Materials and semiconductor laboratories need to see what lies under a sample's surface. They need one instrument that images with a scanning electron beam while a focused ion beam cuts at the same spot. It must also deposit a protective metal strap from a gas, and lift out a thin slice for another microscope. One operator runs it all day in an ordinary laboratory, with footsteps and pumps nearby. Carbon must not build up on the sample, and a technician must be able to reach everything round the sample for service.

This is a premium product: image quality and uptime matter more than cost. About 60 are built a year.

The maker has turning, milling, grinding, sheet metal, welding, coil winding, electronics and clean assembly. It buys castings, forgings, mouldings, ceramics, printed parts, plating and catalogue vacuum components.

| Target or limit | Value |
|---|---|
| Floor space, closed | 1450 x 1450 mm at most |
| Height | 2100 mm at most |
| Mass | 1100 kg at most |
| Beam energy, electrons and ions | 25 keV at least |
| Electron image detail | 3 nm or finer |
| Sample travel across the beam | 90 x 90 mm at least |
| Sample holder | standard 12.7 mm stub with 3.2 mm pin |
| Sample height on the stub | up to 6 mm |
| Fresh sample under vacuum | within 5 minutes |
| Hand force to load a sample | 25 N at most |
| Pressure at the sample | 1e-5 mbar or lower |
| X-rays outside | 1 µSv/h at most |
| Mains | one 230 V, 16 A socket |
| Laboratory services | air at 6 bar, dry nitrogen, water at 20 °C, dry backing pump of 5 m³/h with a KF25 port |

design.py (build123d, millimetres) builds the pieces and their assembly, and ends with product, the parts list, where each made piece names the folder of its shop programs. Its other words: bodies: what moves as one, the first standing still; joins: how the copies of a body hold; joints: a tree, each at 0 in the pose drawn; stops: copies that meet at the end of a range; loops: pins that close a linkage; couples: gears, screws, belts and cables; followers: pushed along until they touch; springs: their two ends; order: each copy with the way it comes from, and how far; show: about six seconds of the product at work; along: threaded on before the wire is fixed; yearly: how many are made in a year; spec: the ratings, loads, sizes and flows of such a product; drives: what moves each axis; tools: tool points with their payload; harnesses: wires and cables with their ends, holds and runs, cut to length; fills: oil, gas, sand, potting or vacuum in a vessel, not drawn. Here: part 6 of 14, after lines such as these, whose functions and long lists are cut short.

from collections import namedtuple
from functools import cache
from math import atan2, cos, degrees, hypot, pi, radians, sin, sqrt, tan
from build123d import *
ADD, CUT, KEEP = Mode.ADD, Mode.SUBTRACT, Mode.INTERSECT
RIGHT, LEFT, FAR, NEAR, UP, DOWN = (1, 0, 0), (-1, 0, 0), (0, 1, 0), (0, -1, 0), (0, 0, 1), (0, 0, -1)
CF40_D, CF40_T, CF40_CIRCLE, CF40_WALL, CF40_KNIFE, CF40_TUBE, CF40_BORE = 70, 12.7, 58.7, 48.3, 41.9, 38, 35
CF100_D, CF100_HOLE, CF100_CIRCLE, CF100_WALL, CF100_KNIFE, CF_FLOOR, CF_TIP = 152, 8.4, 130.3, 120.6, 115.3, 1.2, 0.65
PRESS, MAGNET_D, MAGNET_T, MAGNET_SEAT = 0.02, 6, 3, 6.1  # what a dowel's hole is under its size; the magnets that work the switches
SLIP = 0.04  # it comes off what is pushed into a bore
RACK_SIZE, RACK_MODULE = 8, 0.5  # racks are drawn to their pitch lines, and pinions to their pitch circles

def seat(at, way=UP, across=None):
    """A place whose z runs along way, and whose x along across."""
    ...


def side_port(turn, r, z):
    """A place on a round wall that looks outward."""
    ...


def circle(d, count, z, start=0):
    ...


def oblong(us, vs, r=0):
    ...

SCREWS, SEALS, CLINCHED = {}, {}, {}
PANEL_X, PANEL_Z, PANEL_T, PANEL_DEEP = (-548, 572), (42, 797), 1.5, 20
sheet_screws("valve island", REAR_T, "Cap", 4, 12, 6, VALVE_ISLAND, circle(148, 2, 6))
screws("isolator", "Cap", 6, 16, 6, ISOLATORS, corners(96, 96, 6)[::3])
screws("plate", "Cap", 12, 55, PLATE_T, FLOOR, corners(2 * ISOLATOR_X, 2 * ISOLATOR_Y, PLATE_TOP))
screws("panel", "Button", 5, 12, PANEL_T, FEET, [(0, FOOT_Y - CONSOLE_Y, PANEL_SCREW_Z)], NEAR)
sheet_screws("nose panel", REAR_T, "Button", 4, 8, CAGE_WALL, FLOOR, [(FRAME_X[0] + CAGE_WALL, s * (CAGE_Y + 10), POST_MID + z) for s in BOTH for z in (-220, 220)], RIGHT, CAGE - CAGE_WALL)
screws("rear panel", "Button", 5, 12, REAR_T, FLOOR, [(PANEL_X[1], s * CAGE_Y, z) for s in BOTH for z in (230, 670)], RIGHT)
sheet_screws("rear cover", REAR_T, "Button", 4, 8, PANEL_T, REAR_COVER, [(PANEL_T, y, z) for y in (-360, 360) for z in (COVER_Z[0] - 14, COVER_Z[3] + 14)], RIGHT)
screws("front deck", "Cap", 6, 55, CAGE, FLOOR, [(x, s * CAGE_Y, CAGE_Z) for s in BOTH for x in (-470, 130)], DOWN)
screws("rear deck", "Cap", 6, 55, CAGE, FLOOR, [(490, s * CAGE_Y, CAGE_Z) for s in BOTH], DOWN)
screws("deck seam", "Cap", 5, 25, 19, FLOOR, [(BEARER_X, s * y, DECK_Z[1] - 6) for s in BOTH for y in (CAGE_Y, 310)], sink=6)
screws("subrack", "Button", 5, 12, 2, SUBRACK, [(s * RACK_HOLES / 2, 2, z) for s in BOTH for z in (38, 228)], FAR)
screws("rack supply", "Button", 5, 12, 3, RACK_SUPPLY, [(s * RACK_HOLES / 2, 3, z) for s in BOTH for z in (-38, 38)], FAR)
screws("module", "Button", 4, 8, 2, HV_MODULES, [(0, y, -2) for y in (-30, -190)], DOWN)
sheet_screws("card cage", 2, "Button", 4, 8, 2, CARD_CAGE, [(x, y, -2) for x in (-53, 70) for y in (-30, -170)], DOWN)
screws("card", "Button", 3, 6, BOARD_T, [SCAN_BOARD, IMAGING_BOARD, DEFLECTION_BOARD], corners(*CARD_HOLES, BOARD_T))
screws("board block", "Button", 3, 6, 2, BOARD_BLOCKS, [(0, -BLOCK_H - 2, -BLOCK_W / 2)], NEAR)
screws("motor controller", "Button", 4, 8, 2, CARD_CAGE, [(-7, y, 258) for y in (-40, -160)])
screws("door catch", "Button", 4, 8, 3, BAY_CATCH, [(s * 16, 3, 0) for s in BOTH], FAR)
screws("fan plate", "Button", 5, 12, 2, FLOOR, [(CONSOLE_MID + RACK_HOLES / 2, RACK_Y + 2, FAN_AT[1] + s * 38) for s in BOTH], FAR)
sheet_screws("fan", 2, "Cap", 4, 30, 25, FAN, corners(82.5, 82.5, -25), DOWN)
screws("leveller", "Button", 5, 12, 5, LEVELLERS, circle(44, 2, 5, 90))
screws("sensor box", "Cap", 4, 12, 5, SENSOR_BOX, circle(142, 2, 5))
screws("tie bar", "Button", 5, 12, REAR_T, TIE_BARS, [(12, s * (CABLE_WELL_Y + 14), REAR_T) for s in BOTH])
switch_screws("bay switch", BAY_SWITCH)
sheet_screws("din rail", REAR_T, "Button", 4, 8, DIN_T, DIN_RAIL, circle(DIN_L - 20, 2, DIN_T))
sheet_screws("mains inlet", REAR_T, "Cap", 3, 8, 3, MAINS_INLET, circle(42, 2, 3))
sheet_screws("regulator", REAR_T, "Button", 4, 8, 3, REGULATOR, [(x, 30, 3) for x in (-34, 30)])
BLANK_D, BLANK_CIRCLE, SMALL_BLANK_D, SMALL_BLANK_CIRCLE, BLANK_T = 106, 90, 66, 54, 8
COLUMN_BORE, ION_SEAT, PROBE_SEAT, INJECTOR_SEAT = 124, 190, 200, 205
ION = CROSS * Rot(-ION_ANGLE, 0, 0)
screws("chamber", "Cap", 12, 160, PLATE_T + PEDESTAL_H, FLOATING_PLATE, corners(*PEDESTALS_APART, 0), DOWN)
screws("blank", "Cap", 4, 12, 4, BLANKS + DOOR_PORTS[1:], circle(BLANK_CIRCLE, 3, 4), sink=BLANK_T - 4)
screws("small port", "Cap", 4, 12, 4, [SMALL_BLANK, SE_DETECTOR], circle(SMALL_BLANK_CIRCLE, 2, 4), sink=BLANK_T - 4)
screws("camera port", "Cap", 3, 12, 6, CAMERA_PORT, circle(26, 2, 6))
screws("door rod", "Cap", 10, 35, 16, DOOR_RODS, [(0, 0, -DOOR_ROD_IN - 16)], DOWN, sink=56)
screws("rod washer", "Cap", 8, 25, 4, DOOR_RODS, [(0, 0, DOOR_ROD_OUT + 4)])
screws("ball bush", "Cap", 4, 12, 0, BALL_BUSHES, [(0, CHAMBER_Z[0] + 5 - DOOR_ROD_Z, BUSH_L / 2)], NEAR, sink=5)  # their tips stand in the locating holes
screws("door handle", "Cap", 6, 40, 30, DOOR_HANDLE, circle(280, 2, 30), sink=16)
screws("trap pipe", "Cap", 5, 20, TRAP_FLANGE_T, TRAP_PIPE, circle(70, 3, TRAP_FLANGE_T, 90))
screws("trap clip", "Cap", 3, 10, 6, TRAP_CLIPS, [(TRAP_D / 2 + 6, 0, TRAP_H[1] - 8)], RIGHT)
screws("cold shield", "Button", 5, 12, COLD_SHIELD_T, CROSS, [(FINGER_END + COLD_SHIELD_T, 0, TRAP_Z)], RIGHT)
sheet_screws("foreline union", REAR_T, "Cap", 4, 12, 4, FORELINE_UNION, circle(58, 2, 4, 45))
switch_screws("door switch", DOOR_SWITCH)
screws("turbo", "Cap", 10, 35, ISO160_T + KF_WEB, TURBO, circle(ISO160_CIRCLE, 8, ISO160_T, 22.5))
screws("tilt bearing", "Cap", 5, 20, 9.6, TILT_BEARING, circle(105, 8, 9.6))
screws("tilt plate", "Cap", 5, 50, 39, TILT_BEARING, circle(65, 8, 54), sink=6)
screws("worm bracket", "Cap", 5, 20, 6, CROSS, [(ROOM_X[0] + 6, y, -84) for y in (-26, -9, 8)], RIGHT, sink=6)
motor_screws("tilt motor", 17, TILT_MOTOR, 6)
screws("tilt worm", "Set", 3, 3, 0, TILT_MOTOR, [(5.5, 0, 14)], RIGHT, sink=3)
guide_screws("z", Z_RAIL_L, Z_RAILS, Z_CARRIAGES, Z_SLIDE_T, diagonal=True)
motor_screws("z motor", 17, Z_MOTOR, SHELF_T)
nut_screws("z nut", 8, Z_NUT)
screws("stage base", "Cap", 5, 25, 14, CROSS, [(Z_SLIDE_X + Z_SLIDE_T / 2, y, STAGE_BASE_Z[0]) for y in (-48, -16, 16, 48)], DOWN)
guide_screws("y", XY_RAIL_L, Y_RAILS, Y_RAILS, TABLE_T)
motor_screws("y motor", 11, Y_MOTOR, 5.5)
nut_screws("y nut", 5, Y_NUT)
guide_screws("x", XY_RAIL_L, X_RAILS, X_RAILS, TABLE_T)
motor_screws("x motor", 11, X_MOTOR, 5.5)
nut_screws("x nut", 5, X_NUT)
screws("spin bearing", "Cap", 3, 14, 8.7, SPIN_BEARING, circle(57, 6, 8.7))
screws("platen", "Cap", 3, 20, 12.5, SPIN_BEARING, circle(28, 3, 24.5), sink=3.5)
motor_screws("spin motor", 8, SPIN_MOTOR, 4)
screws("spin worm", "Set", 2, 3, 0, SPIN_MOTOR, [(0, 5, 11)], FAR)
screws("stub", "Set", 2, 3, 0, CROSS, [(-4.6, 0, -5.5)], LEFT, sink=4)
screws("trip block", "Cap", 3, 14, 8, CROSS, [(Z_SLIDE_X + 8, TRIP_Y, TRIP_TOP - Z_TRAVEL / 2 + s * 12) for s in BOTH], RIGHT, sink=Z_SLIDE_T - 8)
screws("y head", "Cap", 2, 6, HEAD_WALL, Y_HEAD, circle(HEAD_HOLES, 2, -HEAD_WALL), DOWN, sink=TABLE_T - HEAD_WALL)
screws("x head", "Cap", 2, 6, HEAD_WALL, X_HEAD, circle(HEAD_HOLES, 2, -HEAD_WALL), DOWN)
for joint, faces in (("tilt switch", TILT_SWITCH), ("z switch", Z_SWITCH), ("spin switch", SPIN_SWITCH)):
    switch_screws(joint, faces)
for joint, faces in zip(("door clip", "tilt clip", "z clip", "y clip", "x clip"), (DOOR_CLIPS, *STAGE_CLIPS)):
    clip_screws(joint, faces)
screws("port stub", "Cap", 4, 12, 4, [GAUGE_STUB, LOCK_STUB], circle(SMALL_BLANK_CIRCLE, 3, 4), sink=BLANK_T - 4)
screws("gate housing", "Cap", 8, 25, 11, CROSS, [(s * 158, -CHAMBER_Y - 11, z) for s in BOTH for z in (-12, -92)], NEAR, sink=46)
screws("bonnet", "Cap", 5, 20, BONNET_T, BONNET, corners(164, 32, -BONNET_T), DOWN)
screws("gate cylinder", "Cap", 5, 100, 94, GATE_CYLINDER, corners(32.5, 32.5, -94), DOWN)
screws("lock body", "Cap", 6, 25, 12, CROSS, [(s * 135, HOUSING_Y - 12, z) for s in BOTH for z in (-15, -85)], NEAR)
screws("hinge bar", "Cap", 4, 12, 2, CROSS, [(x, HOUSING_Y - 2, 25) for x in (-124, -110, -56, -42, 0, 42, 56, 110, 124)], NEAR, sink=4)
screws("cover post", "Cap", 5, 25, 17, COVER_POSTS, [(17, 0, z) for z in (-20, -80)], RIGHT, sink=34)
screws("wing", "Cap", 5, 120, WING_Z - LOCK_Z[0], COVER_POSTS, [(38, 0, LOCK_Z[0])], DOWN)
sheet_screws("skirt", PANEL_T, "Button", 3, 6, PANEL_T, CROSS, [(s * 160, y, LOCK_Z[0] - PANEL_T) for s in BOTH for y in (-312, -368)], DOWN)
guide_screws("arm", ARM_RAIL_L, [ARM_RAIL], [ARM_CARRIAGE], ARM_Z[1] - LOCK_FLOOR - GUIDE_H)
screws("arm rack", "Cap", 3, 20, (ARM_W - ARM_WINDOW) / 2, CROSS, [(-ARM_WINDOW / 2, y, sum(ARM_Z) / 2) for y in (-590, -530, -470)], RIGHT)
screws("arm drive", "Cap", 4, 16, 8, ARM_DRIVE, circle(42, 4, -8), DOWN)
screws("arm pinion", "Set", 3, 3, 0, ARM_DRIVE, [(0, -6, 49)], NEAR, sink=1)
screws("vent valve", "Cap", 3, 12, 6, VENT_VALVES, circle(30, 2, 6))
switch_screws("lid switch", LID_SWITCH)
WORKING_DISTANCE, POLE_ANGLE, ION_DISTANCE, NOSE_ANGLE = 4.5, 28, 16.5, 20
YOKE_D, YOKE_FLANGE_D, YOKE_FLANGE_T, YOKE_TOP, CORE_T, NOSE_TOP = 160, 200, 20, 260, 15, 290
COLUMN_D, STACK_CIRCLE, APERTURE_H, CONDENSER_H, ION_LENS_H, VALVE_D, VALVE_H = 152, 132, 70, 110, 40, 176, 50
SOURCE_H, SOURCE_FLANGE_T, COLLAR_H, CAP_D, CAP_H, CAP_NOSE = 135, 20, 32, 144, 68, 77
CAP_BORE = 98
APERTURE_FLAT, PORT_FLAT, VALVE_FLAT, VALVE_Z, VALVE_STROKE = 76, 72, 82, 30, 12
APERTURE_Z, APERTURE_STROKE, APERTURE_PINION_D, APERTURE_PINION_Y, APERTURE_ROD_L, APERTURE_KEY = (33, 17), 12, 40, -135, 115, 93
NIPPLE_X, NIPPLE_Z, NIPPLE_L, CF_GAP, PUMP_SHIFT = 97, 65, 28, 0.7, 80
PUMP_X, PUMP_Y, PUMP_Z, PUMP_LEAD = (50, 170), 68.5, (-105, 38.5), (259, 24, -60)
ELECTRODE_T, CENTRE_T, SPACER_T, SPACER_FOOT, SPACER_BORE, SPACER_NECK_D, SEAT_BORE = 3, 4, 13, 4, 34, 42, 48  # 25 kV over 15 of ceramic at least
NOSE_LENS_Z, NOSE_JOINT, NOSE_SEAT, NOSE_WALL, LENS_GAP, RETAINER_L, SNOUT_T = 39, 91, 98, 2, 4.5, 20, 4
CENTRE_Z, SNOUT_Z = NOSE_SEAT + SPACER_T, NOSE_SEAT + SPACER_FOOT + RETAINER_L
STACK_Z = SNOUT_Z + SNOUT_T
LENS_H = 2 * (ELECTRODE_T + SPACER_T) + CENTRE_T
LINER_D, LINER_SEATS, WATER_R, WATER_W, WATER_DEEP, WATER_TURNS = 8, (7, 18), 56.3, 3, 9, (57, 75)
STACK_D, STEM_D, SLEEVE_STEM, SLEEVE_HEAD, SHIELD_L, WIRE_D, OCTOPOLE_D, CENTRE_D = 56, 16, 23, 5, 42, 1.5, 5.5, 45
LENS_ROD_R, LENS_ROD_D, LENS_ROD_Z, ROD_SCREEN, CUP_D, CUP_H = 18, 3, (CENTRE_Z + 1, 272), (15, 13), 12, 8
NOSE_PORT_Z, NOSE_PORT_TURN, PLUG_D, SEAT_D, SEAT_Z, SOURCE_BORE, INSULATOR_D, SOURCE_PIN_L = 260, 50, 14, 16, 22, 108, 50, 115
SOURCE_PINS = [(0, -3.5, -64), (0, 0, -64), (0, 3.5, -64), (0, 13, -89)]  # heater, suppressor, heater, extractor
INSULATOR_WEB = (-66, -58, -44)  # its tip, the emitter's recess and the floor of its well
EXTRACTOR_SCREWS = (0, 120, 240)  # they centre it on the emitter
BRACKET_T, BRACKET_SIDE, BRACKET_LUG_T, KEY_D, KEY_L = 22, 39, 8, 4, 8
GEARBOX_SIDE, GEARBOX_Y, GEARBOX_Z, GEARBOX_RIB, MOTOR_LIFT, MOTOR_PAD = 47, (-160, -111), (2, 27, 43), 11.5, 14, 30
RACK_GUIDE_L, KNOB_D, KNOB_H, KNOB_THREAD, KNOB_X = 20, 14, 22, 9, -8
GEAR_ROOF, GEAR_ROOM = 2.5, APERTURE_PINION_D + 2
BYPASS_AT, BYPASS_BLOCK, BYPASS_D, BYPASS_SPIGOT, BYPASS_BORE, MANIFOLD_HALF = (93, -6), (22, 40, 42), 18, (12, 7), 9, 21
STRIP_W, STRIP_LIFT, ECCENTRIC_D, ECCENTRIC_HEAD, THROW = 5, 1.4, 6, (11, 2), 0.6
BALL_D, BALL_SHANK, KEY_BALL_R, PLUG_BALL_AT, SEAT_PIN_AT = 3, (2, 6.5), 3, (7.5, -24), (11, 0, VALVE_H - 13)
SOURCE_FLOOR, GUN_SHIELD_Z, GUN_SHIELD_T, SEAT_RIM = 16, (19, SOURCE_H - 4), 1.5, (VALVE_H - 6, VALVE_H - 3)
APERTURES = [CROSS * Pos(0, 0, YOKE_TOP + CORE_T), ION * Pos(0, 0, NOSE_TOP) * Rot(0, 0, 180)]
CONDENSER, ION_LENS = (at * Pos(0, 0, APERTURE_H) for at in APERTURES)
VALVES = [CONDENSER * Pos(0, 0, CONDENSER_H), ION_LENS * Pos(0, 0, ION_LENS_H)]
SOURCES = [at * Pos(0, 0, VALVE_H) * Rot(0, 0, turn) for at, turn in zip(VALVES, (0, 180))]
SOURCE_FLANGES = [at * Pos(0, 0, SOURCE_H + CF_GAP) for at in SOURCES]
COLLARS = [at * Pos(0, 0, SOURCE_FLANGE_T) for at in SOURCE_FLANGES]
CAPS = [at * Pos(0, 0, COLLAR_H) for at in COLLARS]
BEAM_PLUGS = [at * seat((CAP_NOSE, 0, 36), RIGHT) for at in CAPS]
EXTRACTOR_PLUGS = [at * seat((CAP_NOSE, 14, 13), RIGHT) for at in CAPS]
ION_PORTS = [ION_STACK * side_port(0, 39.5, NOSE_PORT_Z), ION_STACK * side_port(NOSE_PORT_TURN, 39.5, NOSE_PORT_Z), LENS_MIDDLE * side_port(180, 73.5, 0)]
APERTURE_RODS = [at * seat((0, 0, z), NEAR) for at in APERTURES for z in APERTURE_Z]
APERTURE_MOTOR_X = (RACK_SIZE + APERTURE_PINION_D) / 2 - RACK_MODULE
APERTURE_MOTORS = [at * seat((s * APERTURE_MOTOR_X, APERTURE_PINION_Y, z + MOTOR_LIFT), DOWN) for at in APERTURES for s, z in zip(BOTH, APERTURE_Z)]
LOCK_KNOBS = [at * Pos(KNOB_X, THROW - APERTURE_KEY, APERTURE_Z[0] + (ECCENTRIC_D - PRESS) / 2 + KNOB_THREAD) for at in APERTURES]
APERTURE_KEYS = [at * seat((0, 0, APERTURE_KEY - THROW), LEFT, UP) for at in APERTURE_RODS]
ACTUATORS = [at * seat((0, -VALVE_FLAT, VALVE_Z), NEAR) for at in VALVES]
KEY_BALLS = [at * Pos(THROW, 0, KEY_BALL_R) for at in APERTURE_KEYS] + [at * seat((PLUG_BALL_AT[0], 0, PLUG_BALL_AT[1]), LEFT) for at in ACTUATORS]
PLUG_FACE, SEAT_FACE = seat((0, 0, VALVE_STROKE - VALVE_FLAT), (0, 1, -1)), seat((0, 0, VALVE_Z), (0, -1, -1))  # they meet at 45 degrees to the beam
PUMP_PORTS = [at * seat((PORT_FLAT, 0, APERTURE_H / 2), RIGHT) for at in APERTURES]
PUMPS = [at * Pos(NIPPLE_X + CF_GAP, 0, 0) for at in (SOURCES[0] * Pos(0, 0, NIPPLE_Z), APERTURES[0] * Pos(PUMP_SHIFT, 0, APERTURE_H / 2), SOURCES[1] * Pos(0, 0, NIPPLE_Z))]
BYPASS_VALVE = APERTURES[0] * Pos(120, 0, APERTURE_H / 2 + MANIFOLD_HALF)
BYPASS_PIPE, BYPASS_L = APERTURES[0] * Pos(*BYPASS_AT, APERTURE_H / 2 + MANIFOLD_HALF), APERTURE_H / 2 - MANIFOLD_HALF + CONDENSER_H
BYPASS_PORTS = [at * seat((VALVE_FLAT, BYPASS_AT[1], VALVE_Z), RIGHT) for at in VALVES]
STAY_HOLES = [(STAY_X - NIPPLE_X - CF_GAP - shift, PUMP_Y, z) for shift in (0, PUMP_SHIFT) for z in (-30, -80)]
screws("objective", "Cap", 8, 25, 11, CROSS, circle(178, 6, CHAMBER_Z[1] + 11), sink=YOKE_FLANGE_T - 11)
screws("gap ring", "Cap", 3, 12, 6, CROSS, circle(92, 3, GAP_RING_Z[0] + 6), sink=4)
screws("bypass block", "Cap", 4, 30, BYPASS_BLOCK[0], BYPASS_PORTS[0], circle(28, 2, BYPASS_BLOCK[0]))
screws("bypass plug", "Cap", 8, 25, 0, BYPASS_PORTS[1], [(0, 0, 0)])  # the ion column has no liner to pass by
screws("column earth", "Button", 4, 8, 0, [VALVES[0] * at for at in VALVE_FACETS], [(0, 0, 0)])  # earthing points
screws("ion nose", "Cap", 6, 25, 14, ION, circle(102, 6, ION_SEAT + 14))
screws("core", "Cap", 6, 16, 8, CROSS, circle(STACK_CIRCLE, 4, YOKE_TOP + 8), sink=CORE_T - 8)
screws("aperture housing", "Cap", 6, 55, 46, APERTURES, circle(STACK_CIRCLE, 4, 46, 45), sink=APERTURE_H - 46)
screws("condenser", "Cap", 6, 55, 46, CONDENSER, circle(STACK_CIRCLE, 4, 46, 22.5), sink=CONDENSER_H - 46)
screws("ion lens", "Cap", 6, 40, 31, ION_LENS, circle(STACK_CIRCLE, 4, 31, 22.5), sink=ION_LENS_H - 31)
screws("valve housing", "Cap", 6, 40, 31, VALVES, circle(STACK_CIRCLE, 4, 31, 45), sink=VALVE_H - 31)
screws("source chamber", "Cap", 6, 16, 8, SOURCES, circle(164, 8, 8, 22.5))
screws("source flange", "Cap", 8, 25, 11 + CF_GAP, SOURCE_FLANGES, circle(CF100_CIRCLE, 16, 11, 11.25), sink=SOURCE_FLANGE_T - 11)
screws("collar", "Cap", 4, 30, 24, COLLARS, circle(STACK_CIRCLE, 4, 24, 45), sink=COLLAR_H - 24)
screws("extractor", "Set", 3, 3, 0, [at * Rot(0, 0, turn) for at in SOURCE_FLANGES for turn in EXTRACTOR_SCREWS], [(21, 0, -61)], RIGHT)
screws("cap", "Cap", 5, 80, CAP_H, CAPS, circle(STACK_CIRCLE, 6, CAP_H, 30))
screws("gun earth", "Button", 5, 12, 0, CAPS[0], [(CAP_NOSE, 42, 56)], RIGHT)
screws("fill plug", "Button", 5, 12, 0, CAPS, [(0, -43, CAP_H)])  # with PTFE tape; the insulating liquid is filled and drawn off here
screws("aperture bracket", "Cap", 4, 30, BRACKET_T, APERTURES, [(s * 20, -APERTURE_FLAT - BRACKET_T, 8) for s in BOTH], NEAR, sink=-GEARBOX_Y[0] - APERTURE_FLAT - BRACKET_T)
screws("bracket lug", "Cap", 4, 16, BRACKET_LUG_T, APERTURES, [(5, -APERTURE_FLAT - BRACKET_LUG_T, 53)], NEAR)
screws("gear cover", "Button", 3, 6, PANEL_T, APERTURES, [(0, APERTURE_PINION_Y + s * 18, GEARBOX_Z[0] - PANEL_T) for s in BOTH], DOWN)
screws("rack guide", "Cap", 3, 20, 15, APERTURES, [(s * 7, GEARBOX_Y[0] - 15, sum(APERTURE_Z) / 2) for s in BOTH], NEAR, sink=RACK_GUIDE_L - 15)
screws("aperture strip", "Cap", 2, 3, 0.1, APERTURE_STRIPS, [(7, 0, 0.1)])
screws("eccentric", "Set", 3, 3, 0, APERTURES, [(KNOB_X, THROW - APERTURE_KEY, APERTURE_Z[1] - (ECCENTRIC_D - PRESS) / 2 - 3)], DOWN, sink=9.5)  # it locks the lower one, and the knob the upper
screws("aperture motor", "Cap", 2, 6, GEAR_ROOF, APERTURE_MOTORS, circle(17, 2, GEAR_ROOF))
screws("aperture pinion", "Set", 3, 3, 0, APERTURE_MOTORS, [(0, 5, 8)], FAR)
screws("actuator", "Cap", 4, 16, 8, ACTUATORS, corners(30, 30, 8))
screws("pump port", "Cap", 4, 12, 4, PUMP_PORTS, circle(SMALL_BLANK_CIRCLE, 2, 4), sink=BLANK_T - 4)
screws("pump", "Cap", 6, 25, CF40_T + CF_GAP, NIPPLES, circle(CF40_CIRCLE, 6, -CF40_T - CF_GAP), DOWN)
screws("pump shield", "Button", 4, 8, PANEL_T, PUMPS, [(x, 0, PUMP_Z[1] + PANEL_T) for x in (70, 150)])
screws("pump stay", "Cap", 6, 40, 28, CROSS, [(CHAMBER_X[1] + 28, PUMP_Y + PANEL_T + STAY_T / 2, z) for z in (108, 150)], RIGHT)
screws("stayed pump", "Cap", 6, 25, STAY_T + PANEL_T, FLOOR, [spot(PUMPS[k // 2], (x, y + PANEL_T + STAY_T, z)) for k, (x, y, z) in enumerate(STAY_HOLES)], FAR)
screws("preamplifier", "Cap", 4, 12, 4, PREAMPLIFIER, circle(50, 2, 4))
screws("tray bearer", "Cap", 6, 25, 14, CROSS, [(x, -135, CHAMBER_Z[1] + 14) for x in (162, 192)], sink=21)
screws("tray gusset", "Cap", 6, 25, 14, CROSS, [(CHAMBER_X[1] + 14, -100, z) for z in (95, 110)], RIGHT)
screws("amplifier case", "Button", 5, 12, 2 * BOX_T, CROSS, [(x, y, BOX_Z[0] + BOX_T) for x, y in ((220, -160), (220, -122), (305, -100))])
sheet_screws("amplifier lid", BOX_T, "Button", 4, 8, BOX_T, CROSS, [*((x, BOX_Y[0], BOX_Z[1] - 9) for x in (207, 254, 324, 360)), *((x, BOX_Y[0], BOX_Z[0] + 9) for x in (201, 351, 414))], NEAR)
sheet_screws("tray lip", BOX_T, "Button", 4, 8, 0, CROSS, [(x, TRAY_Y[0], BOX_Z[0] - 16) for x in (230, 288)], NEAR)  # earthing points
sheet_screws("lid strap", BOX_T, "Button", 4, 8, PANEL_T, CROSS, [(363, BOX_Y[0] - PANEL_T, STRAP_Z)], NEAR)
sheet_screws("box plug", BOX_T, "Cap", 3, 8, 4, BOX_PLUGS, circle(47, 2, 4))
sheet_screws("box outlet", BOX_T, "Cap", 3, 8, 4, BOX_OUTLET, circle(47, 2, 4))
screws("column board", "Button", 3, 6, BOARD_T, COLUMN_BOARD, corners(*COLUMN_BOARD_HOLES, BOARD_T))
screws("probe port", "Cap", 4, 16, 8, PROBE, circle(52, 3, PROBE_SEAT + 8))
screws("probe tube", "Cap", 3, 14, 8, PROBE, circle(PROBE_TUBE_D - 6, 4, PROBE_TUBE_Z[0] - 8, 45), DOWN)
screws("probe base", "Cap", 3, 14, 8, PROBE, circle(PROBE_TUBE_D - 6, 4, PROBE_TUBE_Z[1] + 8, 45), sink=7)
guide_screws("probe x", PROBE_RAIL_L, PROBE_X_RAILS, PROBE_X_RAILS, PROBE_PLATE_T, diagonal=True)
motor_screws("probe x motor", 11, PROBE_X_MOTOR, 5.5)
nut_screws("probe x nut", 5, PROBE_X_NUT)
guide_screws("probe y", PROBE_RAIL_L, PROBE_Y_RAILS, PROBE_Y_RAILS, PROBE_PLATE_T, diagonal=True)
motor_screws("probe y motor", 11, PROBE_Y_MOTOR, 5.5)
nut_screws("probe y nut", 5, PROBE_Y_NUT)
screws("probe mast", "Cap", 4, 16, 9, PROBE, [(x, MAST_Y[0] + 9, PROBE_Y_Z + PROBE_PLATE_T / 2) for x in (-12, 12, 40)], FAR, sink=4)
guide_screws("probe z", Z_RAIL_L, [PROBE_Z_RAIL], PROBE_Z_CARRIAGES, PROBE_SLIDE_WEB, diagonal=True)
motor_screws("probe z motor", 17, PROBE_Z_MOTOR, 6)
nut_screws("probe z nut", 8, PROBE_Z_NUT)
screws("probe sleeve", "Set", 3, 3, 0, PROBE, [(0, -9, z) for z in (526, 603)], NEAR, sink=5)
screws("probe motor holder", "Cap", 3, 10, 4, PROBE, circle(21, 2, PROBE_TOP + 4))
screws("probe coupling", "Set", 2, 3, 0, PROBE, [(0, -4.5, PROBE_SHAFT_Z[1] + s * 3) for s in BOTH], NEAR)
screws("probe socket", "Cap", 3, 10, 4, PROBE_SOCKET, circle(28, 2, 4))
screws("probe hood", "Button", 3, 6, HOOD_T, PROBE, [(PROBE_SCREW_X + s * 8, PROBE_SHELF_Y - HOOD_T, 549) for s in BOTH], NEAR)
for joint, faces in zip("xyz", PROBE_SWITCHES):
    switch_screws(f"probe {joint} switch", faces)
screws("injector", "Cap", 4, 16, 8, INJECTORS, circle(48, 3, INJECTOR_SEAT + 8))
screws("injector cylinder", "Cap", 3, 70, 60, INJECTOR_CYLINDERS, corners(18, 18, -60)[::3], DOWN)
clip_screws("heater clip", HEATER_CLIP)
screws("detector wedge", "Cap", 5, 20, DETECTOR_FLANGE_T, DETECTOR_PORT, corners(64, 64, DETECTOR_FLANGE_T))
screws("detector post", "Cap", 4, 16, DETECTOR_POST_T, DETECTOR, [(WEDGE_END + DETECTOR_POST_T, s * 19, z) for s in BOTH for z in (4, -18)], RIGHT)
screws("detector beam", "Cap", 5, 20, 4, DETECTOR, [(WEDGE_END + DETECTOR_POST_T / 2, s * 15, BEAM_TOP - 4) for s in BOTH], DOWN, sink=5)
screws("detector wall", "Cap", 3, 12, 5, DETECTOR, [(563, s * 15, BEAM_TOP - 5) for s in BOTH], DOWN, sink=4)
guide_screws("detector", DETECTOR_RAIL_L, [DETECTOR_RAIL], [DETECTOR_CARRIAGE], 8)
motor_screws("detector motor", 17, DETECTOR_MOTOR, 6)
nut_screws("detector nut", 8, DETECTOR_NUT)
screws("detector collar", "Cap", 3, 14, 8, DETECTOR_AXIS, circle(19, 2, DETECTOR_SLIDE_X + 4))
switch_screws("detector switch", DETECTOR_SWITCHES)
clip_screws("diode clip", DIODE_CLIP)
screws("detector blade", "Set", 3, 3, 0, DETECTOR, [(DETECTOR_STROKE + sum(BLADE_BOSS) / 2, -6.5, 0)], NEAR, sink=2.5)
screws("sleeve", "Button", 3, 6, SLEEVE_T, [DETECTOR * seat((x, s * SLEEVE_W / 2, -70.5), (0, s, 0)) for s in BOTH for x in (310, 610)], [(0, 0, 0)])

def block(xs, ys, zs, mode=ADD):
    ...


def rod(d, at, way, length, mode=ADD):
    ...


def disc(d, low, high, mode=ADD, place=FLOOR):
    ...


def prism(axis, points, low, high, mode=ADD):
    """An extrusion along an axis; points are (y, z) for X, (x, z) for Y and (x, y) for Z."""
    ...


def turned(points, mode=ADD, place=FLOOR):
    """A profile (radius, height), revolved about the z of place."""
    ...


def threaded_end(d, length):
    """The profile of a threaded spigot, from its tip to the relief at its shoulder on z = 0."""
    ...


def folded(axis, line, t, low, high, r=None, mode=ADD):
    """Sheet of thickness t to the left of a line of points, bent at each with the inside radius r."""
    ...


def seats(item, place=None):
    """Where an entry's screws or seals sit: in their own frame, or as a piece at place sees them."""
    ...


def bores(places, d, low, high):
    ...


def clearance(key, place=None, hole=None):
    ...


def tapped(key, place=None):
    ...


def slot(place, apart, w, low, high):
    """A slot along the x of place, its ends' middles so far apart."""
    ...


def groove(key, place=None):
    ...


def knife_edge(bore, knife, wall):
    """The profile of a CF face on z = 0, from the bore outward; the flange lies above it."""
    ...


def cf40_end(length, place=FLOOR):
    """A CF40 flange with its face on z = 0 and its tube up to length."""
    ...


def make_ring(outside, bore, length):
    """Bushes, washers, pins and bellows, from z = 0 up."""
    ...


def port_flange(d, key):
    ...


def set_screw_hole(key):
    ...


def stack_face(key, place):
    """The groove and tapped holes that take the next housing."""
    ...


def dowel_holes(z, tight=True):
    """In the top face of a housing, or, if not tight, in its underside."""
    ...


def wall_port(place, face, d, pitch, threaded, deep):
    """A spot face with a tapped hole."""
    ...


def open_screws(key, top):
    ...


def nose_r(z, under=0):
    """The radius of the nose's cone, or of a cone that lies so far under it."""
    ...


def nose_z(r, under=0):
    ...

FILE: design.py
def make_ion_nose():
    with BuildPart() as nose:
        turned([(STACK_D / 2, NOSE_JOINT), (nose_r(NOSE_JOINT), NOSE_JOINT), (34, nose_z(34)), (34, ION_SEAT - 9), (35 - SLIP / 2, ION_SEAT - 8), (35 - SLIP / 2, ION_SEAT), (59, ION_SEAT),
                (59, ION_SEAT + 14), (42, ION_SEAT + 14, 2), (42, NOSE_TOP - CORE_T, 2), (YOKE_D / 2, NOSE_TOP - CORE_T), (YOKE_D / 2, NOSE_TOP), (STACK_D / 2, NOSE_TOP)])
        clearance("ion nose")
        stack_face("aperture housing", ION)
        dowel_holes(NOSE_TOP)
        for place in ION_PORTS[:2]:
            wall_port(ION.inverse() * place, 25, 14, 1, 10.5, 24)  # M14 x 1
    return nose.part


def make_nose_cone():
    """The objective's lower, earthed electrode. The two others nest in it."""
    r, bore = (STACK_D - SLIP) / 2, SEAT_BORE / 2
    with BuildPart() as cone:
        turned([(1.5, ION_DISTANCE), (nose_r(ION_DISTANCE), ION_DISTANCE), (nose_r(NOSE_JOINT), NOSE_JOINT), (r, NOSE_JOINT), (r, NOSE_SEAT - 1), (r - 0.5, NOSE_SEAT), (bore, NOSE_SEAT),
                (bore, nose_z(bore, NOSE_WALL)), (10, nose_z(10, NOSE_WALL) + 1), (10, NOSE_LENS_Z), (1.5, NOSE_LENS_Z)])
    return cone.part


def make_objective_centre():
    """The live electrode: a cup that hangs from its insulator, which lies where the nose is wide."""
    under, tip, spigot, rim, top = NOSE_WALL + LENS_GAP, NOSE_LENS_Z + LENS_GAP, (SPACER_BORE - SLIP) / 2, CENTRE_D / 2, CENTRE_Z + CENTRE_T
    with BuildPart() as electrode:
        turned([(1.5, tip), (nose_r(tip, under), tip, 2), (14, nose_z(14, under)), (14, CENTRE_Z - 1), (spigot, CENTRE_Z - 1), (spigot, CENTRE_Z), (rim, CENTRE_Z, 1.5), (rim, top, 1.5),
                (12, top, 1.5), (12, tip + 19), (7, tip + CENTRE_T + 1), (7, tip + CENTRE_T), (1.5, tip + CENTRE_T)])
        rod(LENS_ROD_D + 0.1, (LENS_ROD_R, 0, LENS_ROD_Z[0]), UP, CENTRE_T, CUT)
    return electrode.part


def make_objective_snout():
    """The upper, earthed electrode: it leads the beam down inside the live one, and roofs it over."""
    tip, rim = NOSE_LENS_Z + 2 * LENS_GAP + CENTRE_T, (STACK_D - SLIP) / 2
    with BuildPart() as snout:
        turned([(1.5, tip), (3.5, tip, 1), (7, tip + 11), (7, SNOUT_Z), (rim, SNOUT_Z), (rim, STACK_Z), (3, STACK_Z), (3, tip + 11), (1.5, tip + 11)])
        rod(ROD_SCREEN[0] + 0.1, (LENS_ROD_R, 0, SNOUT_Z), UP, SNOUT_T, CUT)
    return snout.part


def make_rod_screen():
    """An earthed tube round the live rod, which keeps its field from the beam and the deflectors. Its one window looks away from them, at the feedthrough."""
    with BuildPart() as screen:
        turned(oblong([d / 2 for d in ROD_SCREEN], (SNOUT_Z, NOSE_TOP - 0.5)))
        rod(12, (0, 0, NOSE_PORT_Z), RIGHT, ROD_SCREEN[0], CUT)
    return screen.part


def make_rod_guide():
    """It centres the rod's tip against the spring contact."""
    tip, top, r, hole = LENS_ROD_Z[1], NOSE_TOP - 1.2, (ROD_SCREEN[1] - 0.3) / 2, LENS_ROD_D / 2 + 0.05
    with BuildPart() as guide:
        turned([(hole, tip - 4), (3, tip - 4), (3, top - 5), (r, top - 5), (r, top), (0.75, top), (0.75, tip), (hole, tip)])
    return guide.part


def make_ion_lens_housing():
    floor = ION_LENS_H - LENS_H
    with BuildPart() as housing:
        turned([(1.5, 0), (COLUMN_D / 2, 0), (COLUMN_D / 2, ION_LENS_H), (STACK_D / 2, ION_LENS_H), (STACK_D / 2, floor), (1.5, floor)])
        clearance("ion lens")
        stack_face("valve housing", ION_LENS)
        dowel_holes(ION_LENS_H)
        dowel_holes(0, tight=False)
        wall_port(ION_LENS.inverse() * ION_PORTS[2], 25, 14, 1, 12, 50)  # M14 x 1
    return housing.part


def make_lens_electrode():
    rim, top = (STACK_D - SLIP) / 2, ELECTRODE_T + SPACER_T - 1 - LENS_GAP
    with BuildPart() as electrode:
        turned([(1.5, 0), (rim, 0), (rim, ELECTRODE_T), (9, ELECTRODE_T), (9, top, 3), (1.5, top)])
    return electrode.part


def make_lens_centre():
    """The condenser's live electrode: its spigots stand in the spacers, and its rounded rim clears the bore."""
    spigot, rim = (SPACER_BORE - SLIP) / 2, CENTRE_D / 2
    with BuildPart() as electrode:
        turned([(1.5, -1), (spigot, -1), (spigot, 0), (rim, 0, 1.5), (rim, CENTRE_T, 1.5), (spigot, CENTRE_T), (spigot, CENTRE_T + 1), (1.5, CENTRE_T + 1)])
    return electrode.part


def make_lens_rod():
    return make_ring(LENS_ROD_D, 0, LENS_ROD_Z[1] - LENS_ROD_Z[0])


def make_lens_spacer():
    """Only the rim of its foot touches earth, and only the end of its neck the live electrode."""
    rim, neck, bore = (STACK_D - SLIP) / 2, SPACER_NECK_D / 2, SPACER_BORE / 2
    with BuildPart() as spacer:
        turned([(SEAT_BORE / 2, 0), (rim, 0), (rim, SPACER_FOOT), (neck, SPACER_FOOT), (neck, SPACER_T), (bore, SPACER_T), (bore, 1), (SEAT_BORE / 2, 1)])
    return spacer.part


def make_lens_retainer():
    return make_ring(STACK_D - SLIP, STACK_D - 2, RETAINER_L)


def sleeve_body():
    top = SLEEVE_STEM + SLEEVE_HEAD
    turned([(0, 0), (STEM_D / 2, 0), (STEM_D / 2, SLEEVE_STEM), ((STACK_D - SLIP) / 2, SLEEVE_STEM), ((STACK_D - SLIP) / 2, top), (0, top)])
    rod(ROD_SCREEN[0] + 0.4, (LENS_ROD_R, 0, 0), UP, top, CUT)
    bores([Pos(p) for p in circle(28, 3, 0, NOSE_PORT_TURN)], 7, 0, top)  # for leads and pumping


def make_octopole_sleeve():
    with BuildPart() as sleeve:
        sleeve_body()
        disc(OCTOPOLE_D - 0.5, 0, SLEEVE_STEM + SLEEVE_HEAD, CUT)
        bores([Pos(p) for p in circle(OCTOPOLE_D, 8, 0, 22.5)], WIRE_D + 0.05, 0, SLEEVE_STEM + SLEEVE_HEAD)
    return sleeve.part


def make_octopole_rod():
    return make_ring(WIRE_D, 0, SLEEVE_STEM + SLEEVE_HEAD)


def make_deflector_sleeve():
    with BuildPart() as sleeve:
        sleeve_body()
        prism("Z", oblong((-2.5, 2.5), (-2.5, 2.5), 0.5), 0, SLEEVE_STEM + SLEEVE_HEAD, CUT)
    return sleeve.part


def make_blanker_plate():
    with BuildPart() as plate:
        block((-2, 2), (-0.5, 0.5), (0, SLEEVE_STEM + SLEEVE_HEAD))
    return plate.part


def make_faraday_cup():
    """It hangs under the blanker, catches the blanked beam and measures its current."""
    with BuildPart() as cup:
        turned([(0.5, -CUP_H), (CUP_D / 2, -CUP_H), (CUP_D / 2, 0), (3, 0), (3, 1.5 - CUP_H), (0.5, 1.5 - CUP_H)])
    return cup.part


def make_shield_tube():
    """It spaces the sleeves, and keeps stray fields off the beam."""
    with BuildPart() as tube:
        turned(oblong((STACK_D / 2 - 2, (STACK_D - SLIP) / 2), (0, SHIELD_L)))
        bores([side_port(turn, STACK_D / 2, NOSE_PORT_Z + SHIELD_L - NOSE_TOP) for turn in (0, NOSE_PORT_TURN)], 13, -5, 0)
    return tube.part


def make_feedthrough(reach):
    """With its plug; a high voltage one has a ceramic stem and a spring contact that reach so far in."""
    stem = [(0, -reach), (0.75, -reach), (0.75, 2 - reach), (3, 2 - reach), (3, -10)] if reach else [(0, -10)]
    with BuildPart() as feedthrough:
        turned([*stem, (7, -10), (7, 0), (12, 0), (12, 14), (9, 14), (9, 46, 1), (0, 46)])
        groove("ion port")
    return feedthrough.part


# ---- Pieces of both columns
def make_aperture_housing():
    here = APERTURES[0]
    with BuildPart() as housing:
        turned([(6, 0), (YOKE_D / 2, 0), (YOKE_D / 2, APERTURE_H - 2), (YOKE_D / 2 - 2, APERTURE_H), (20, APERTURE_H), (20, 8), (6, 8)])
        block((-YOKE_D, PORT_FLAT), (-APERTURE_FLAT, YOKE_D), (0, APERTURE_H), KEEP)
        rod(30, (0, 0, APERTURE_H / 2), RIGHT, PORT_FLAT, CUT)
        for z in APERTURE_Z:
            rod(8, (0, 0, z), NEAR, APERTURE_FLAT, CUT)
        open_screws("aperture housing", APERTURE_H)
        stack_face("condenser", here)
        dowel_holes(APERTURE_H)
        dowel_holes(0, tight=False)
        stack_face("pump port", here)
        groove("aperture rod", here)
        tapped("aperture bracket", here)
        tapped("bracket lug", here)
    return housing.part


def make_aperture_bracket():
    """The gear case of both aperture rods. Each motor stands on a pad, over a room for its pinion that is open below."""
    back, face, (front, rear), (low, deck, top), rib, pad = -APERTURE_FLAT, -APERTURE_FLAT - BRACKET_T, GEARBOX_Y, GEARBOX_Z, GEARBOX_RIB, MOTOR_PAD / 2
    keys, motors = ([APERTURES[0].inverse() * at for at in places[:2]] for places in (APERTURE_KEYS, APERTURE_MOTORS))
    left = [(-BRACKET_SIDE, back), (-BRACKET_SIDE, face), (-26, face, 6.2), (-26, rear, 6.2), (-GEARBOX_SIDE, rear, 12), (-GEARBOX_SIDE, front, 12)]
    near, far, out = APERTURE_PINION_Y - pad, APERTURE_PINION_Y + pad, APERTURE_MOTOR_X + pad
    with BuildPart() as bracket:
        prism("Z", [*left, (GEARBOX_SIDE, front, 12), (GEARBOX_SIDE, rear, 12), (26, rear, 6.2), (26, back)], low, deck)
        prism("Z", [*left, (rib, front), (rib, near, 6.2), (out, near, 3), (out, far, 3), (rib, far, 6.2), (rib, back)], deck, APERTURE_Z[1] + MOTOR_LIFT)
        prism("Z", [*left, (rib, front), (rib, back)], deck, top)
        prism("Z", oblong((-out, MOTOR_PAD - out), (near, far), 3), top, APERTURE_Z[0] + MOTOR_LIFT)
        block((-rib, rib), (back - BRACKET_LUG_T, back), (top, 60))
        for z in APERTURE_Z:
            rod(8.1, (0, back, z), NEAR, back - front, CUT)
        for at in motors:
            disc(10.1, 0, GEAR_ROOF, CUT, at)
            disc(24, GEAR_ROOF, MOTOR_LIFT, CUT, at)
            disc(GEAR_ROOM, MOTOR_LIFT - 3.5, at.position.Z, CUT, at)
        bores(seats(SCREWS["aperture pinion"], APERTURES[0])[:2], 3.2, 0, 25)  # for the set screw's key
        bores(keys, ECCENTRIC_D, 0, BRACKET_SIDE)
        disc(4, -KNOB_THREAD - 1, 0, CUT, APERTURES[0].inverse() * LOCK_KNOBS[0])  # M4
        set_screw_hole("eccentric")
        clearance("aperture bracket")
        clearance("bracket lug")
        clearance("aperture motor", APERTURES[0])
        tapped("gear cover")
        tapped("rack guide")
    return bracket.part


def make_gear_cover():
    with BuildPart() as cover:
        prism("Z", oblong((-GEARBOX_SIDE, GEARBOX_SIDE), GEARBOX_Y, 12), GEARBOX_Z[0] - PANEL_T, GEARBOX_Z[0])
        clearance("gear cover")
    return cover.part


def make_rack_guide():
    """It bears the racks' ends against the push of their pinions."""
    with BuildPart() as guide:
        prism("Y", oblong((-GEARBOX_RIB, GEARBOX_RIB), (APERTURE_Z[1] - 10, APERTURE_Z[0] + 10), 10), GEARBOX_Y[0] - RACK_GUIDE_L, GEARBOX_Y[0])
        for z in APERTURE_Z:
            rod(RACK_SIZE + 0.1, (0, GEARBOX_Y[0], z), NEAR, RACK_GUIDE_L, CUT)
        clearance("rack guide")
    return guide.part


def make_lock_knob():
    r = KNOB_D / 2
    with BuildPart() as knob:
        turned([*((x, -z) for x, z in threaded_end(4, KNOB_THREAD)), (r - 1, 0), (r, 1), (r, KNOB_H), (0, KNOB_H)])  # M4
        bores([Pos(p) for p in circle(KNOB_D + 3, 8, KNOB_H)], 4.4, -9, 0)  # flutes
    return knob.part


def make_aperture_rod():
    r = (8 - SLIP) / 2
    with BuildPart() as stem:
        turned([(0, -16), (r - 0.5, -16), (r, -15), (r, APERTURE_ROD_L), *((x, APERTURE_ROD_L + z) for x, z in threaded_end(4, 7)[::-1])])  # M4
        slot(seat((0, STRIP_LIFT, -4), FAR, UP), 30, STRIP_W + PRESS, 0, 4)  # its walls locate the strip
        slot(seat((-1.2, 0, APERTURE_KEY - APERTURE_STROKE / 2), LEFT, UP), APERTURE_STROKE, BALL_D + PRESS, 0, 3)  # keyway, whose ends stop the rod
        slot(seat((0, 0, -APERTURE_STROKE / 2), FAR, UP), APERTURE_STROKE, 3, -4, STRIP_LIFT)  # for the beam
        tapped("aperture strip", APERTURE_RODS[0])
    return stem.part


def make_aperture_eccentric():
    """The cross adjustment, turned from outside under vacuum: its ball rolls the rod, and so moves the strip, which lies above the rod's axis, 0.28 each way."""
    r, head, top = (ECCENTRIC_D - PRESS) / 2, ECCENTRIC_HEAD[0] / 2, BRACKET_SIDE + ECCENTRIC_HEAD[1]
    with BuildPart() as eccentric:
        turned([(0, KEY_BALL_R + BALL_D / 2), (r, KEY_BALL_R + BALL_D / 2), (r, BRACKET_SIDE), (head, BRACKET_SIDE), (head, top), (0, top)])
        block((-head, head), (-1, 1), (top - 1, top), CUT)
        rod(BALL_SHANK[0], (THROW, 0, KEY_BALL_R), UP, BALL_SHANK[1] + 1.5, CUT)
        rod(BALL_SHANK[0] - 0.2, (THROW, 0, KEY_BALL_R), UP, BALL_SHANK[1] + 2.5, CUT)
    return eccentric.part


def make_key_ball():
    with BuildPart() as ball:
        Sphere(BALL_D / 2)
        disc(BALL_SHANK[0] + PRESS, 0, BALL_SHANK[1])
    return ball.part


def make_aperture_strip():
    with BuildPart() as strip:
        block((-15, 10), (-STRIP_W / 2, STRIP_W / 2), (0, 0.1))
        for k, d in enumerate((1, 0.6, 0.3, 0.15, 0.1)):
            rod(d, (-k * APERTURE_STROKE / 4, 0, 0), UP, 1, CUT)
        clearance("aperture strip")
    return strip.part


def make_aperture_rack():
    r = RACK_SIZE / 2 - RACK_MODULE - SLIP
    with BuildPart() as rack:
        turned([(2, 0), (r, 0), (r, 50), (0, 50), (0, 8), (2, 8)])
    return rack.part


def make_aperture_pinion():
    with BuildPart() as pinion:
        turned([(2, 5), (5, 5), (5, 11), (APERTURE_PINION_D / 2, 11), (APERTURE_PINION_D / 2, 17), (2, 17)])
        set_screw_hole("aperture pinion")
    return pinion.part


def make_aperture_motor():
    with BuildPart() as motor:
        turned([(0, -50), (10, -50), (10, -44), (11, -44), (11, 0), (5, 0), (5, 1.5), (2.03, 1.5), (2.03, -20), (0, -20)])
        bores(seats(SCREWS["aperture motor"]), 2, -GEAR_ROOF - 5, -GEAR_ROOF)
    return motor.part

def make_valve_housing():
    r, (rim, land) = LINER_D / 2 + 0.05, SEAT_RIM
    knife = [(x, VALVE_H - CF_GAP - z) for x, z in knife_edge(CF40_BORE, CF40_KNIFE, CF40_WALL)[-2::-1]]  # sunk, so that the faces meet when a CF40 gasket is bitten
    with BuildPart() as housing:
        turned([(r, 0), (VALVE_D / 2 - 2, 0), (VALVE_D / 2, 2), (VALVE_D / 2, VALVE_H), (CF40_WALL / 2, VALVE_H), *knife, (CF40_BORE / 2, land), (12, land), (12, rim), (SEAT_D / 2, rim), (SEAT_D / 2, SEAT_Z),
                (3, SEAT_Z), (3, LINER_SEATS[1]), (r, LINER_SEATS[1])])
        with Locations(*(side_port(turn, VALVE_FLAT, VALVE_H / 2) for turn in (0, -45, -90, -135))):
            Box(VALVE_D, VALVE_H, 10, align=(Align.CENTER, Align.CENTER, Align.MIN), mode=CUT)
        bypass = VALVES[0].inverse() * BYPASS_PORTS[0]
        disc(8, -27, 0, CUT, bypass)  # M8
        disc(6.75, -VALVE_FLAT, 0, CUT, bypass)  # into the valve's room, under its seat
        groove("bypass plug", VALVES[1])
        tapped("bypass block", VALVES[0])
        tapped("column earth", VALVES[0])
        rod(PLUG_D, (0, -VALVE_FLAT, VALVE_Z), FAR, VALVE_FLAT + SEAT_D / 2 + 2, CUT)
        rod(BALL_D + 0.1, (PLUG_BALL_AT[0], -VALVE_FLAT, VALVE_Z), FAR, VALVE_STROKE + BALL_D - PLUG_BALL_AT[1], CUT)  # the plug's ball runs here, and keeps its face square to the seat
        rod(3 - PRESS, SEAT_PIN_AT, UP, 10, CUT)  # this pin turns the seat to face the plug
        rod(2.8, SEAT_PIN_AT, DOWN, 1, CUT)
        clearance("valve housing")
        groove("liner head", VALVES[0])
        tapped("source chamber", VALVES[0])
        dowel_holes(VALVE_H)
        dowel_holes(0, tight=False)
        stack_face("actuator", VALVES[0])
    return housing.part


def make_valve_seat():
    r, (rim, land) = (SEAT_D - SLIP) / 2, SEAT_RIM
    with BuildPart() as insert:
        turned([(2, SEAT_Z + 0.5), (r, SEAT_Z + 0.5), (r, rim), (11.95, rim), (11.95, land), (2, land)])
        split(bisect_by=Plane(SEAT_FACE), keep=Keep.BOTTOM)
        rod(3.05, SEAT_PIN_AT, UP, 10, CUT)
    return insert.part


def make_valve_actuator():
    with BuildPart() as actuator:
        turned([(4.03, 0), (14, 0), (14, 36), (30, 36), (30, 118, 2), (2.5, 118), (2.5, 112), (0, 112), (0, 70), (4.03, 70)])
        prism("Z", oblong((-20, 20), (-20, 20), 4), 0, 8)
        disc(8.06, 0, 8, CUT)
        for x, y, z in circle(50, 6, 118):
            rod(5.5, (x, y, z), UP, 2)
        clearance("actuator")
    return actuator.part


def make_valve_plug():
    r, tip = (PLUG_D - SLIP) / 2, VALVE_STROKE - VALVE_FLAT - 6.5
    with BuildPart() as plug:
        turned([(0, tip), (r, tip), (r, -20), *((x, z - 20) for x, z in threaded_end(4, 7)[::-1])])  # M4
        split(bisect_by=Plane(PLUG_FACE), keep=Keep.BOTTOM)
        groove("valve plug", ACTUATORS[0])
        for d, deep in ((BALL_D + 0.2, BALL_D / 2), (BALL_SHANK[0], BALL_SHANK[1] + 1.5), (BALL_SHANK[0] - 0.2, BALL_SHANK[1] + 2.5)):
            disc(d, 0, deep, CUT, ACTUATORS[0].inverse() * KEY_BALLS[-2])
    return plug.part


def make_source_chamber():
    r = COLUMN_D / 2
    with BuildPart() as chamber:
        turned([*knife_edge(16, CF40_KNIFE, CF40_WALL), (VALVE_D / 2, 0), (VALVE_D / 2, 8), (r, 8), (r, SOURCE_H),
                *((x, SOURCE_H - z) for x, z in knife_edge(SOURCE_BORE, CF100_KNIFE, CF100_WALL)[::-1]), (SOURCE_BORE / 2, SOURCE_FLOOR, 2), (8, SOURCE_FLOOR)])  # CF40 gasket below, CF100 above
        rod(CF40_BORE, (0, 0, NIPPLE_Z), RIGHT, r, CUT)
        rod(CF40_TUBE + 0.1, (NIPPLE_X - NIPPLE_L, 0, NIPPLE_Z), RIGHT, NIPPLE_L, CUT)
        clearance("source chamber")
        dowel_holes(0, tight=False)
        tapped("source flange", SOURCES[0])
    return chamber.part


def make_gun_shield():  # it keeps the ion pump's field off the slow electrons
    (low, high), r = GUN_SHIELD_Z, SOURCE_BORE / 2
    with BuildPart() as shield:
        turned([(r - GUN_SHIELD_T, low), (r - 0.3, low), (r - 0.3, high - 14), (r + 2 * PRESS, high - 12), (r + 2 * PRESS, high), (r - GUN_SHIELD_T, high)])  # only the band at its top is tight
        rod(CF40_BORE + 1, (0, 0, NIPPLE_Z), RIGHT, SOURCE_BORE, CUT)
    return shield.part


def make_pump_nipple():
    with BuildPart() as nipple:
        cf40_end(NIPPLE_L)  # CF40
        tapped("pump")
    return nipple.part


def make_anode():
    with BuildPart() as anode:
        turned([(2, SOURCE_FLOOR - 8), (7.5, SOURCE_FLOOR - 8), (8 + PRESS, SOURCE_FLOOR - 7), (8 + PRESS, SOURCE_FLOOR), (25, SOURCE_FLOOR), (25, 30, 8), (1, 30), (1, 24), (2, 24)])
    return anode.part


def make_source_flange():
    bore = INSULATOR_D + 2 + SLIP
    with BuildPart() as flange:
        turned([*knife_edge(bore, CF100_KNIFE, CF100_WALL), (CF100_D / 2, 0), (CF100_D / 2, SOURCE_FLANGE_T - 1), (CF100_D / 2 - 1, SOURCE_FLANGE_T), (bore / 2, SOURCE_FLANGE_T)])  # CF100
        clearance("source flange", hole=CF100_HOLE)
        tapped("collar", SOURCE_FLANGES[0])
    return flange.part


def make_insulator_sleeve():  # it grows with heat as the ceramic does
    with BuildPart() as sleeve:
        turned(oblong(((INSULATOR_D + SLIP) / 2, INSULATOR_D / 2 + 1), (-12, SOURCE_FLANGE_T)))
    return sleeve.part


def make_source_insulator():
    r, top, (tip, recess, floor) = INSULATOR_D / 2, SOURCE_FLANGE_T + 6, INSULATOR_WEB
    with BuildPart() as insulator:
        turned([(0, recess), (6, recess), (6, tip), (18, tip), (18, -54), (r, -46), (r, SOURCE_FLANGE_T), (r + 4, SOURCE_FLANGE_T), (r + 4, top), (18, top), (18, floor, 2), (0, floor)])
        bores([Pos(x, y) for x, y, _ in SOURCE_PINS], WIRE_D + 0.05, tip, floor)
    return insulator.part


def make_source_pin():
    return make_ring(WIRE_D, 0, SOURCE_PIN_L)


def make_emitter():
    with BuildPart() as emitter:
        turned([(0, -58.5), (5.95, -58.5), (5.95, -66), (9, -66), (9, -80), (3, -85), (0.2, -85), (0, -86)])
        bores([Pos(p) for p in SOURCE_PINS[:3]], WIRE_D - PRESS, -1, 6)  # socket contacts
    return emitter.part


def make_extractor():
    with BuildPart() as extractor:
        turned([(0.5, -87), (18.03, -87), (18.03, -56), (21, -56), (21, -89, 2), (0.5, -89)])
        rod(WIRE_D - PRESS, SOURCE_PINS[3], UP, 2, CUT)
        bores([Rot(0, 0, turn) * SCREWS["extractor"].seats[0] for turn in EXTRACTOR_SCREWS], 3, -4, 0)  # M3
    return extractor.part


def make_source_collar():
    with BuildPart() as collar:
        turned([(CAP_BORE / 2, 0), (CAP_D / 2, 0), (CAP_D / 2, COLLAR_H - 1), (CAP_D / 2 - 1, COLLAR_H), (CAP_BORE / 2, COLLAR_H)])
        groove("collar")
        groove("cap", COLLARS[0])
        clearance("collar")
        tapped("cap", COLLARS[0])
    return collar.part


def make_source_cap():
    with BuildPart() as cap:
        disc(CAP_D, 0, CAP_H)
        prism("Z", [(18, -69), (CAP_NOSE, -52, 4), (CAP_NOSE, 52, 4), (18, 69)], 0, CAP_H)
        disc(CAP_BORE, 0, CAP_H - 6, CUT)
        clearance("cap")
        tapped("gun earth")
        tapped("fill plug")
        for at, d in ((BEAM_PLUGS[0], 20), (EXTRACTOR_PLUGS[0], 16)):  # M20 and M16 x 1.5
            disc(d, -36, 0, CUT, CAPS[0].inverse() * at)
    return cap.part


@cache
def make_hv_plug(d):
    with BuildPart() as plug:
        turned([(0, -14), (d / 2, -14), (d / 2, 0), (d / 2 + 3, 0), (d / 2 + 3, 12), (d / 2 + 1, 12), (d / 2 + 1, 48, 1), (0, 48)])
    return plug.part


# ---- Ion pumps
def make_ion_pump():
    x, z, tip = PUMP_LEAD
    with BuildPart() as pump:
        prism("X", [(-PUMP_Y, PUMP_Z[0], 4), (PUMP_Y, PUMP_Z[0], 4), (PUMP_Y, PUMP_Z[1], 20), (-PUMP_Y, PUMP_Z[1], 20)], *PUMP_X)
        cf40_end(PUMP_X[0] + 1, seat((0, 0, 0), RIGHT))
        rod(16, (PUMP_X[1], 0, z), RIGHT, x - PUMP_X[1])  # high voltage lead-in with its angle plug
        turned([(0, tip), (6, tip), (6, tip + 18), (9, tip + 18), (9, z + 16), (0, z + 16)], ADD, Pos(x, 0, 0))
        clearance("pump", PUMPS[0])
        bores(seats(SCREWS["pump shield"]), 4, -PANEL_T - 8, 0)
        bores([seat(p, FAR) for p in STAY_HOLES], 6, -14, 0)
    return pump.part


def make_pump_shield():
    low, top = PUMP_Z[0] - 3, PUMP_Z[1]
    with BuildPart() as shield:
        folded("X", [(-PUMP_Y, low), (-PUMP_Y, top), (PUMP_Y, top), (PUMP_Y, low)], PANEL_T, 18, PUMP_X[1] + 3, 18)
        clearance("pump shield")
        bores([seat(p, FAR) for p in STAY_HOLES], 6.6, 0, PANEL_T)
    return shield.part


def make_pump_manifold():
    end, valve = NIPPLE_X + PUMP_SHIFT - NIPPLE_L - PORT_FLAT, PUMP_PORTS[0].inverse() * BYPASS_VALVE
    with BuildPart() as manifold:
        port_flange(SMALL_BLANK_D, "pump port")
        prism("Z", oblong((-MANIFOLD_HALF, MANIFOLD_HALF), (-MANIFOLD_HALF, MANIFOLD_HALF), 4), BLANK_T, end)
        disc(BYPASS_SPIGOT[0] + 0.1, -MANIFOLD_HALF, 0, CUT, PUMP_PORTS[0].inverse() * BYPASS_PIPE)
        groove("bypass foot", PUMP_PORTS[0])
        disc(25, 0, end, CUT)
        disc(20, -15, 0, CUT, valve)  # M20 x 1
    return manifold.part


def make_bypass_pipe():
    """It joins the valve's room to the lower ion pump, past the narrow liner."""
    r, spigot, deep = BYPASS_D / 2, BYPASS_SPIGOT[0] / 2, BYPASS_SPIGOT[1]
    foot = [(BYPASS_BORE / 2, -deep), (spigot - 0.5, -deep), (spigot, 1.5 - deep), (spigot, 0), (r, 0)]
    with BuildPart() as pipe:
        turned(foot + [(x, BYPASS_L - z) for x, z in foot[::-1]])
    return pipe.part
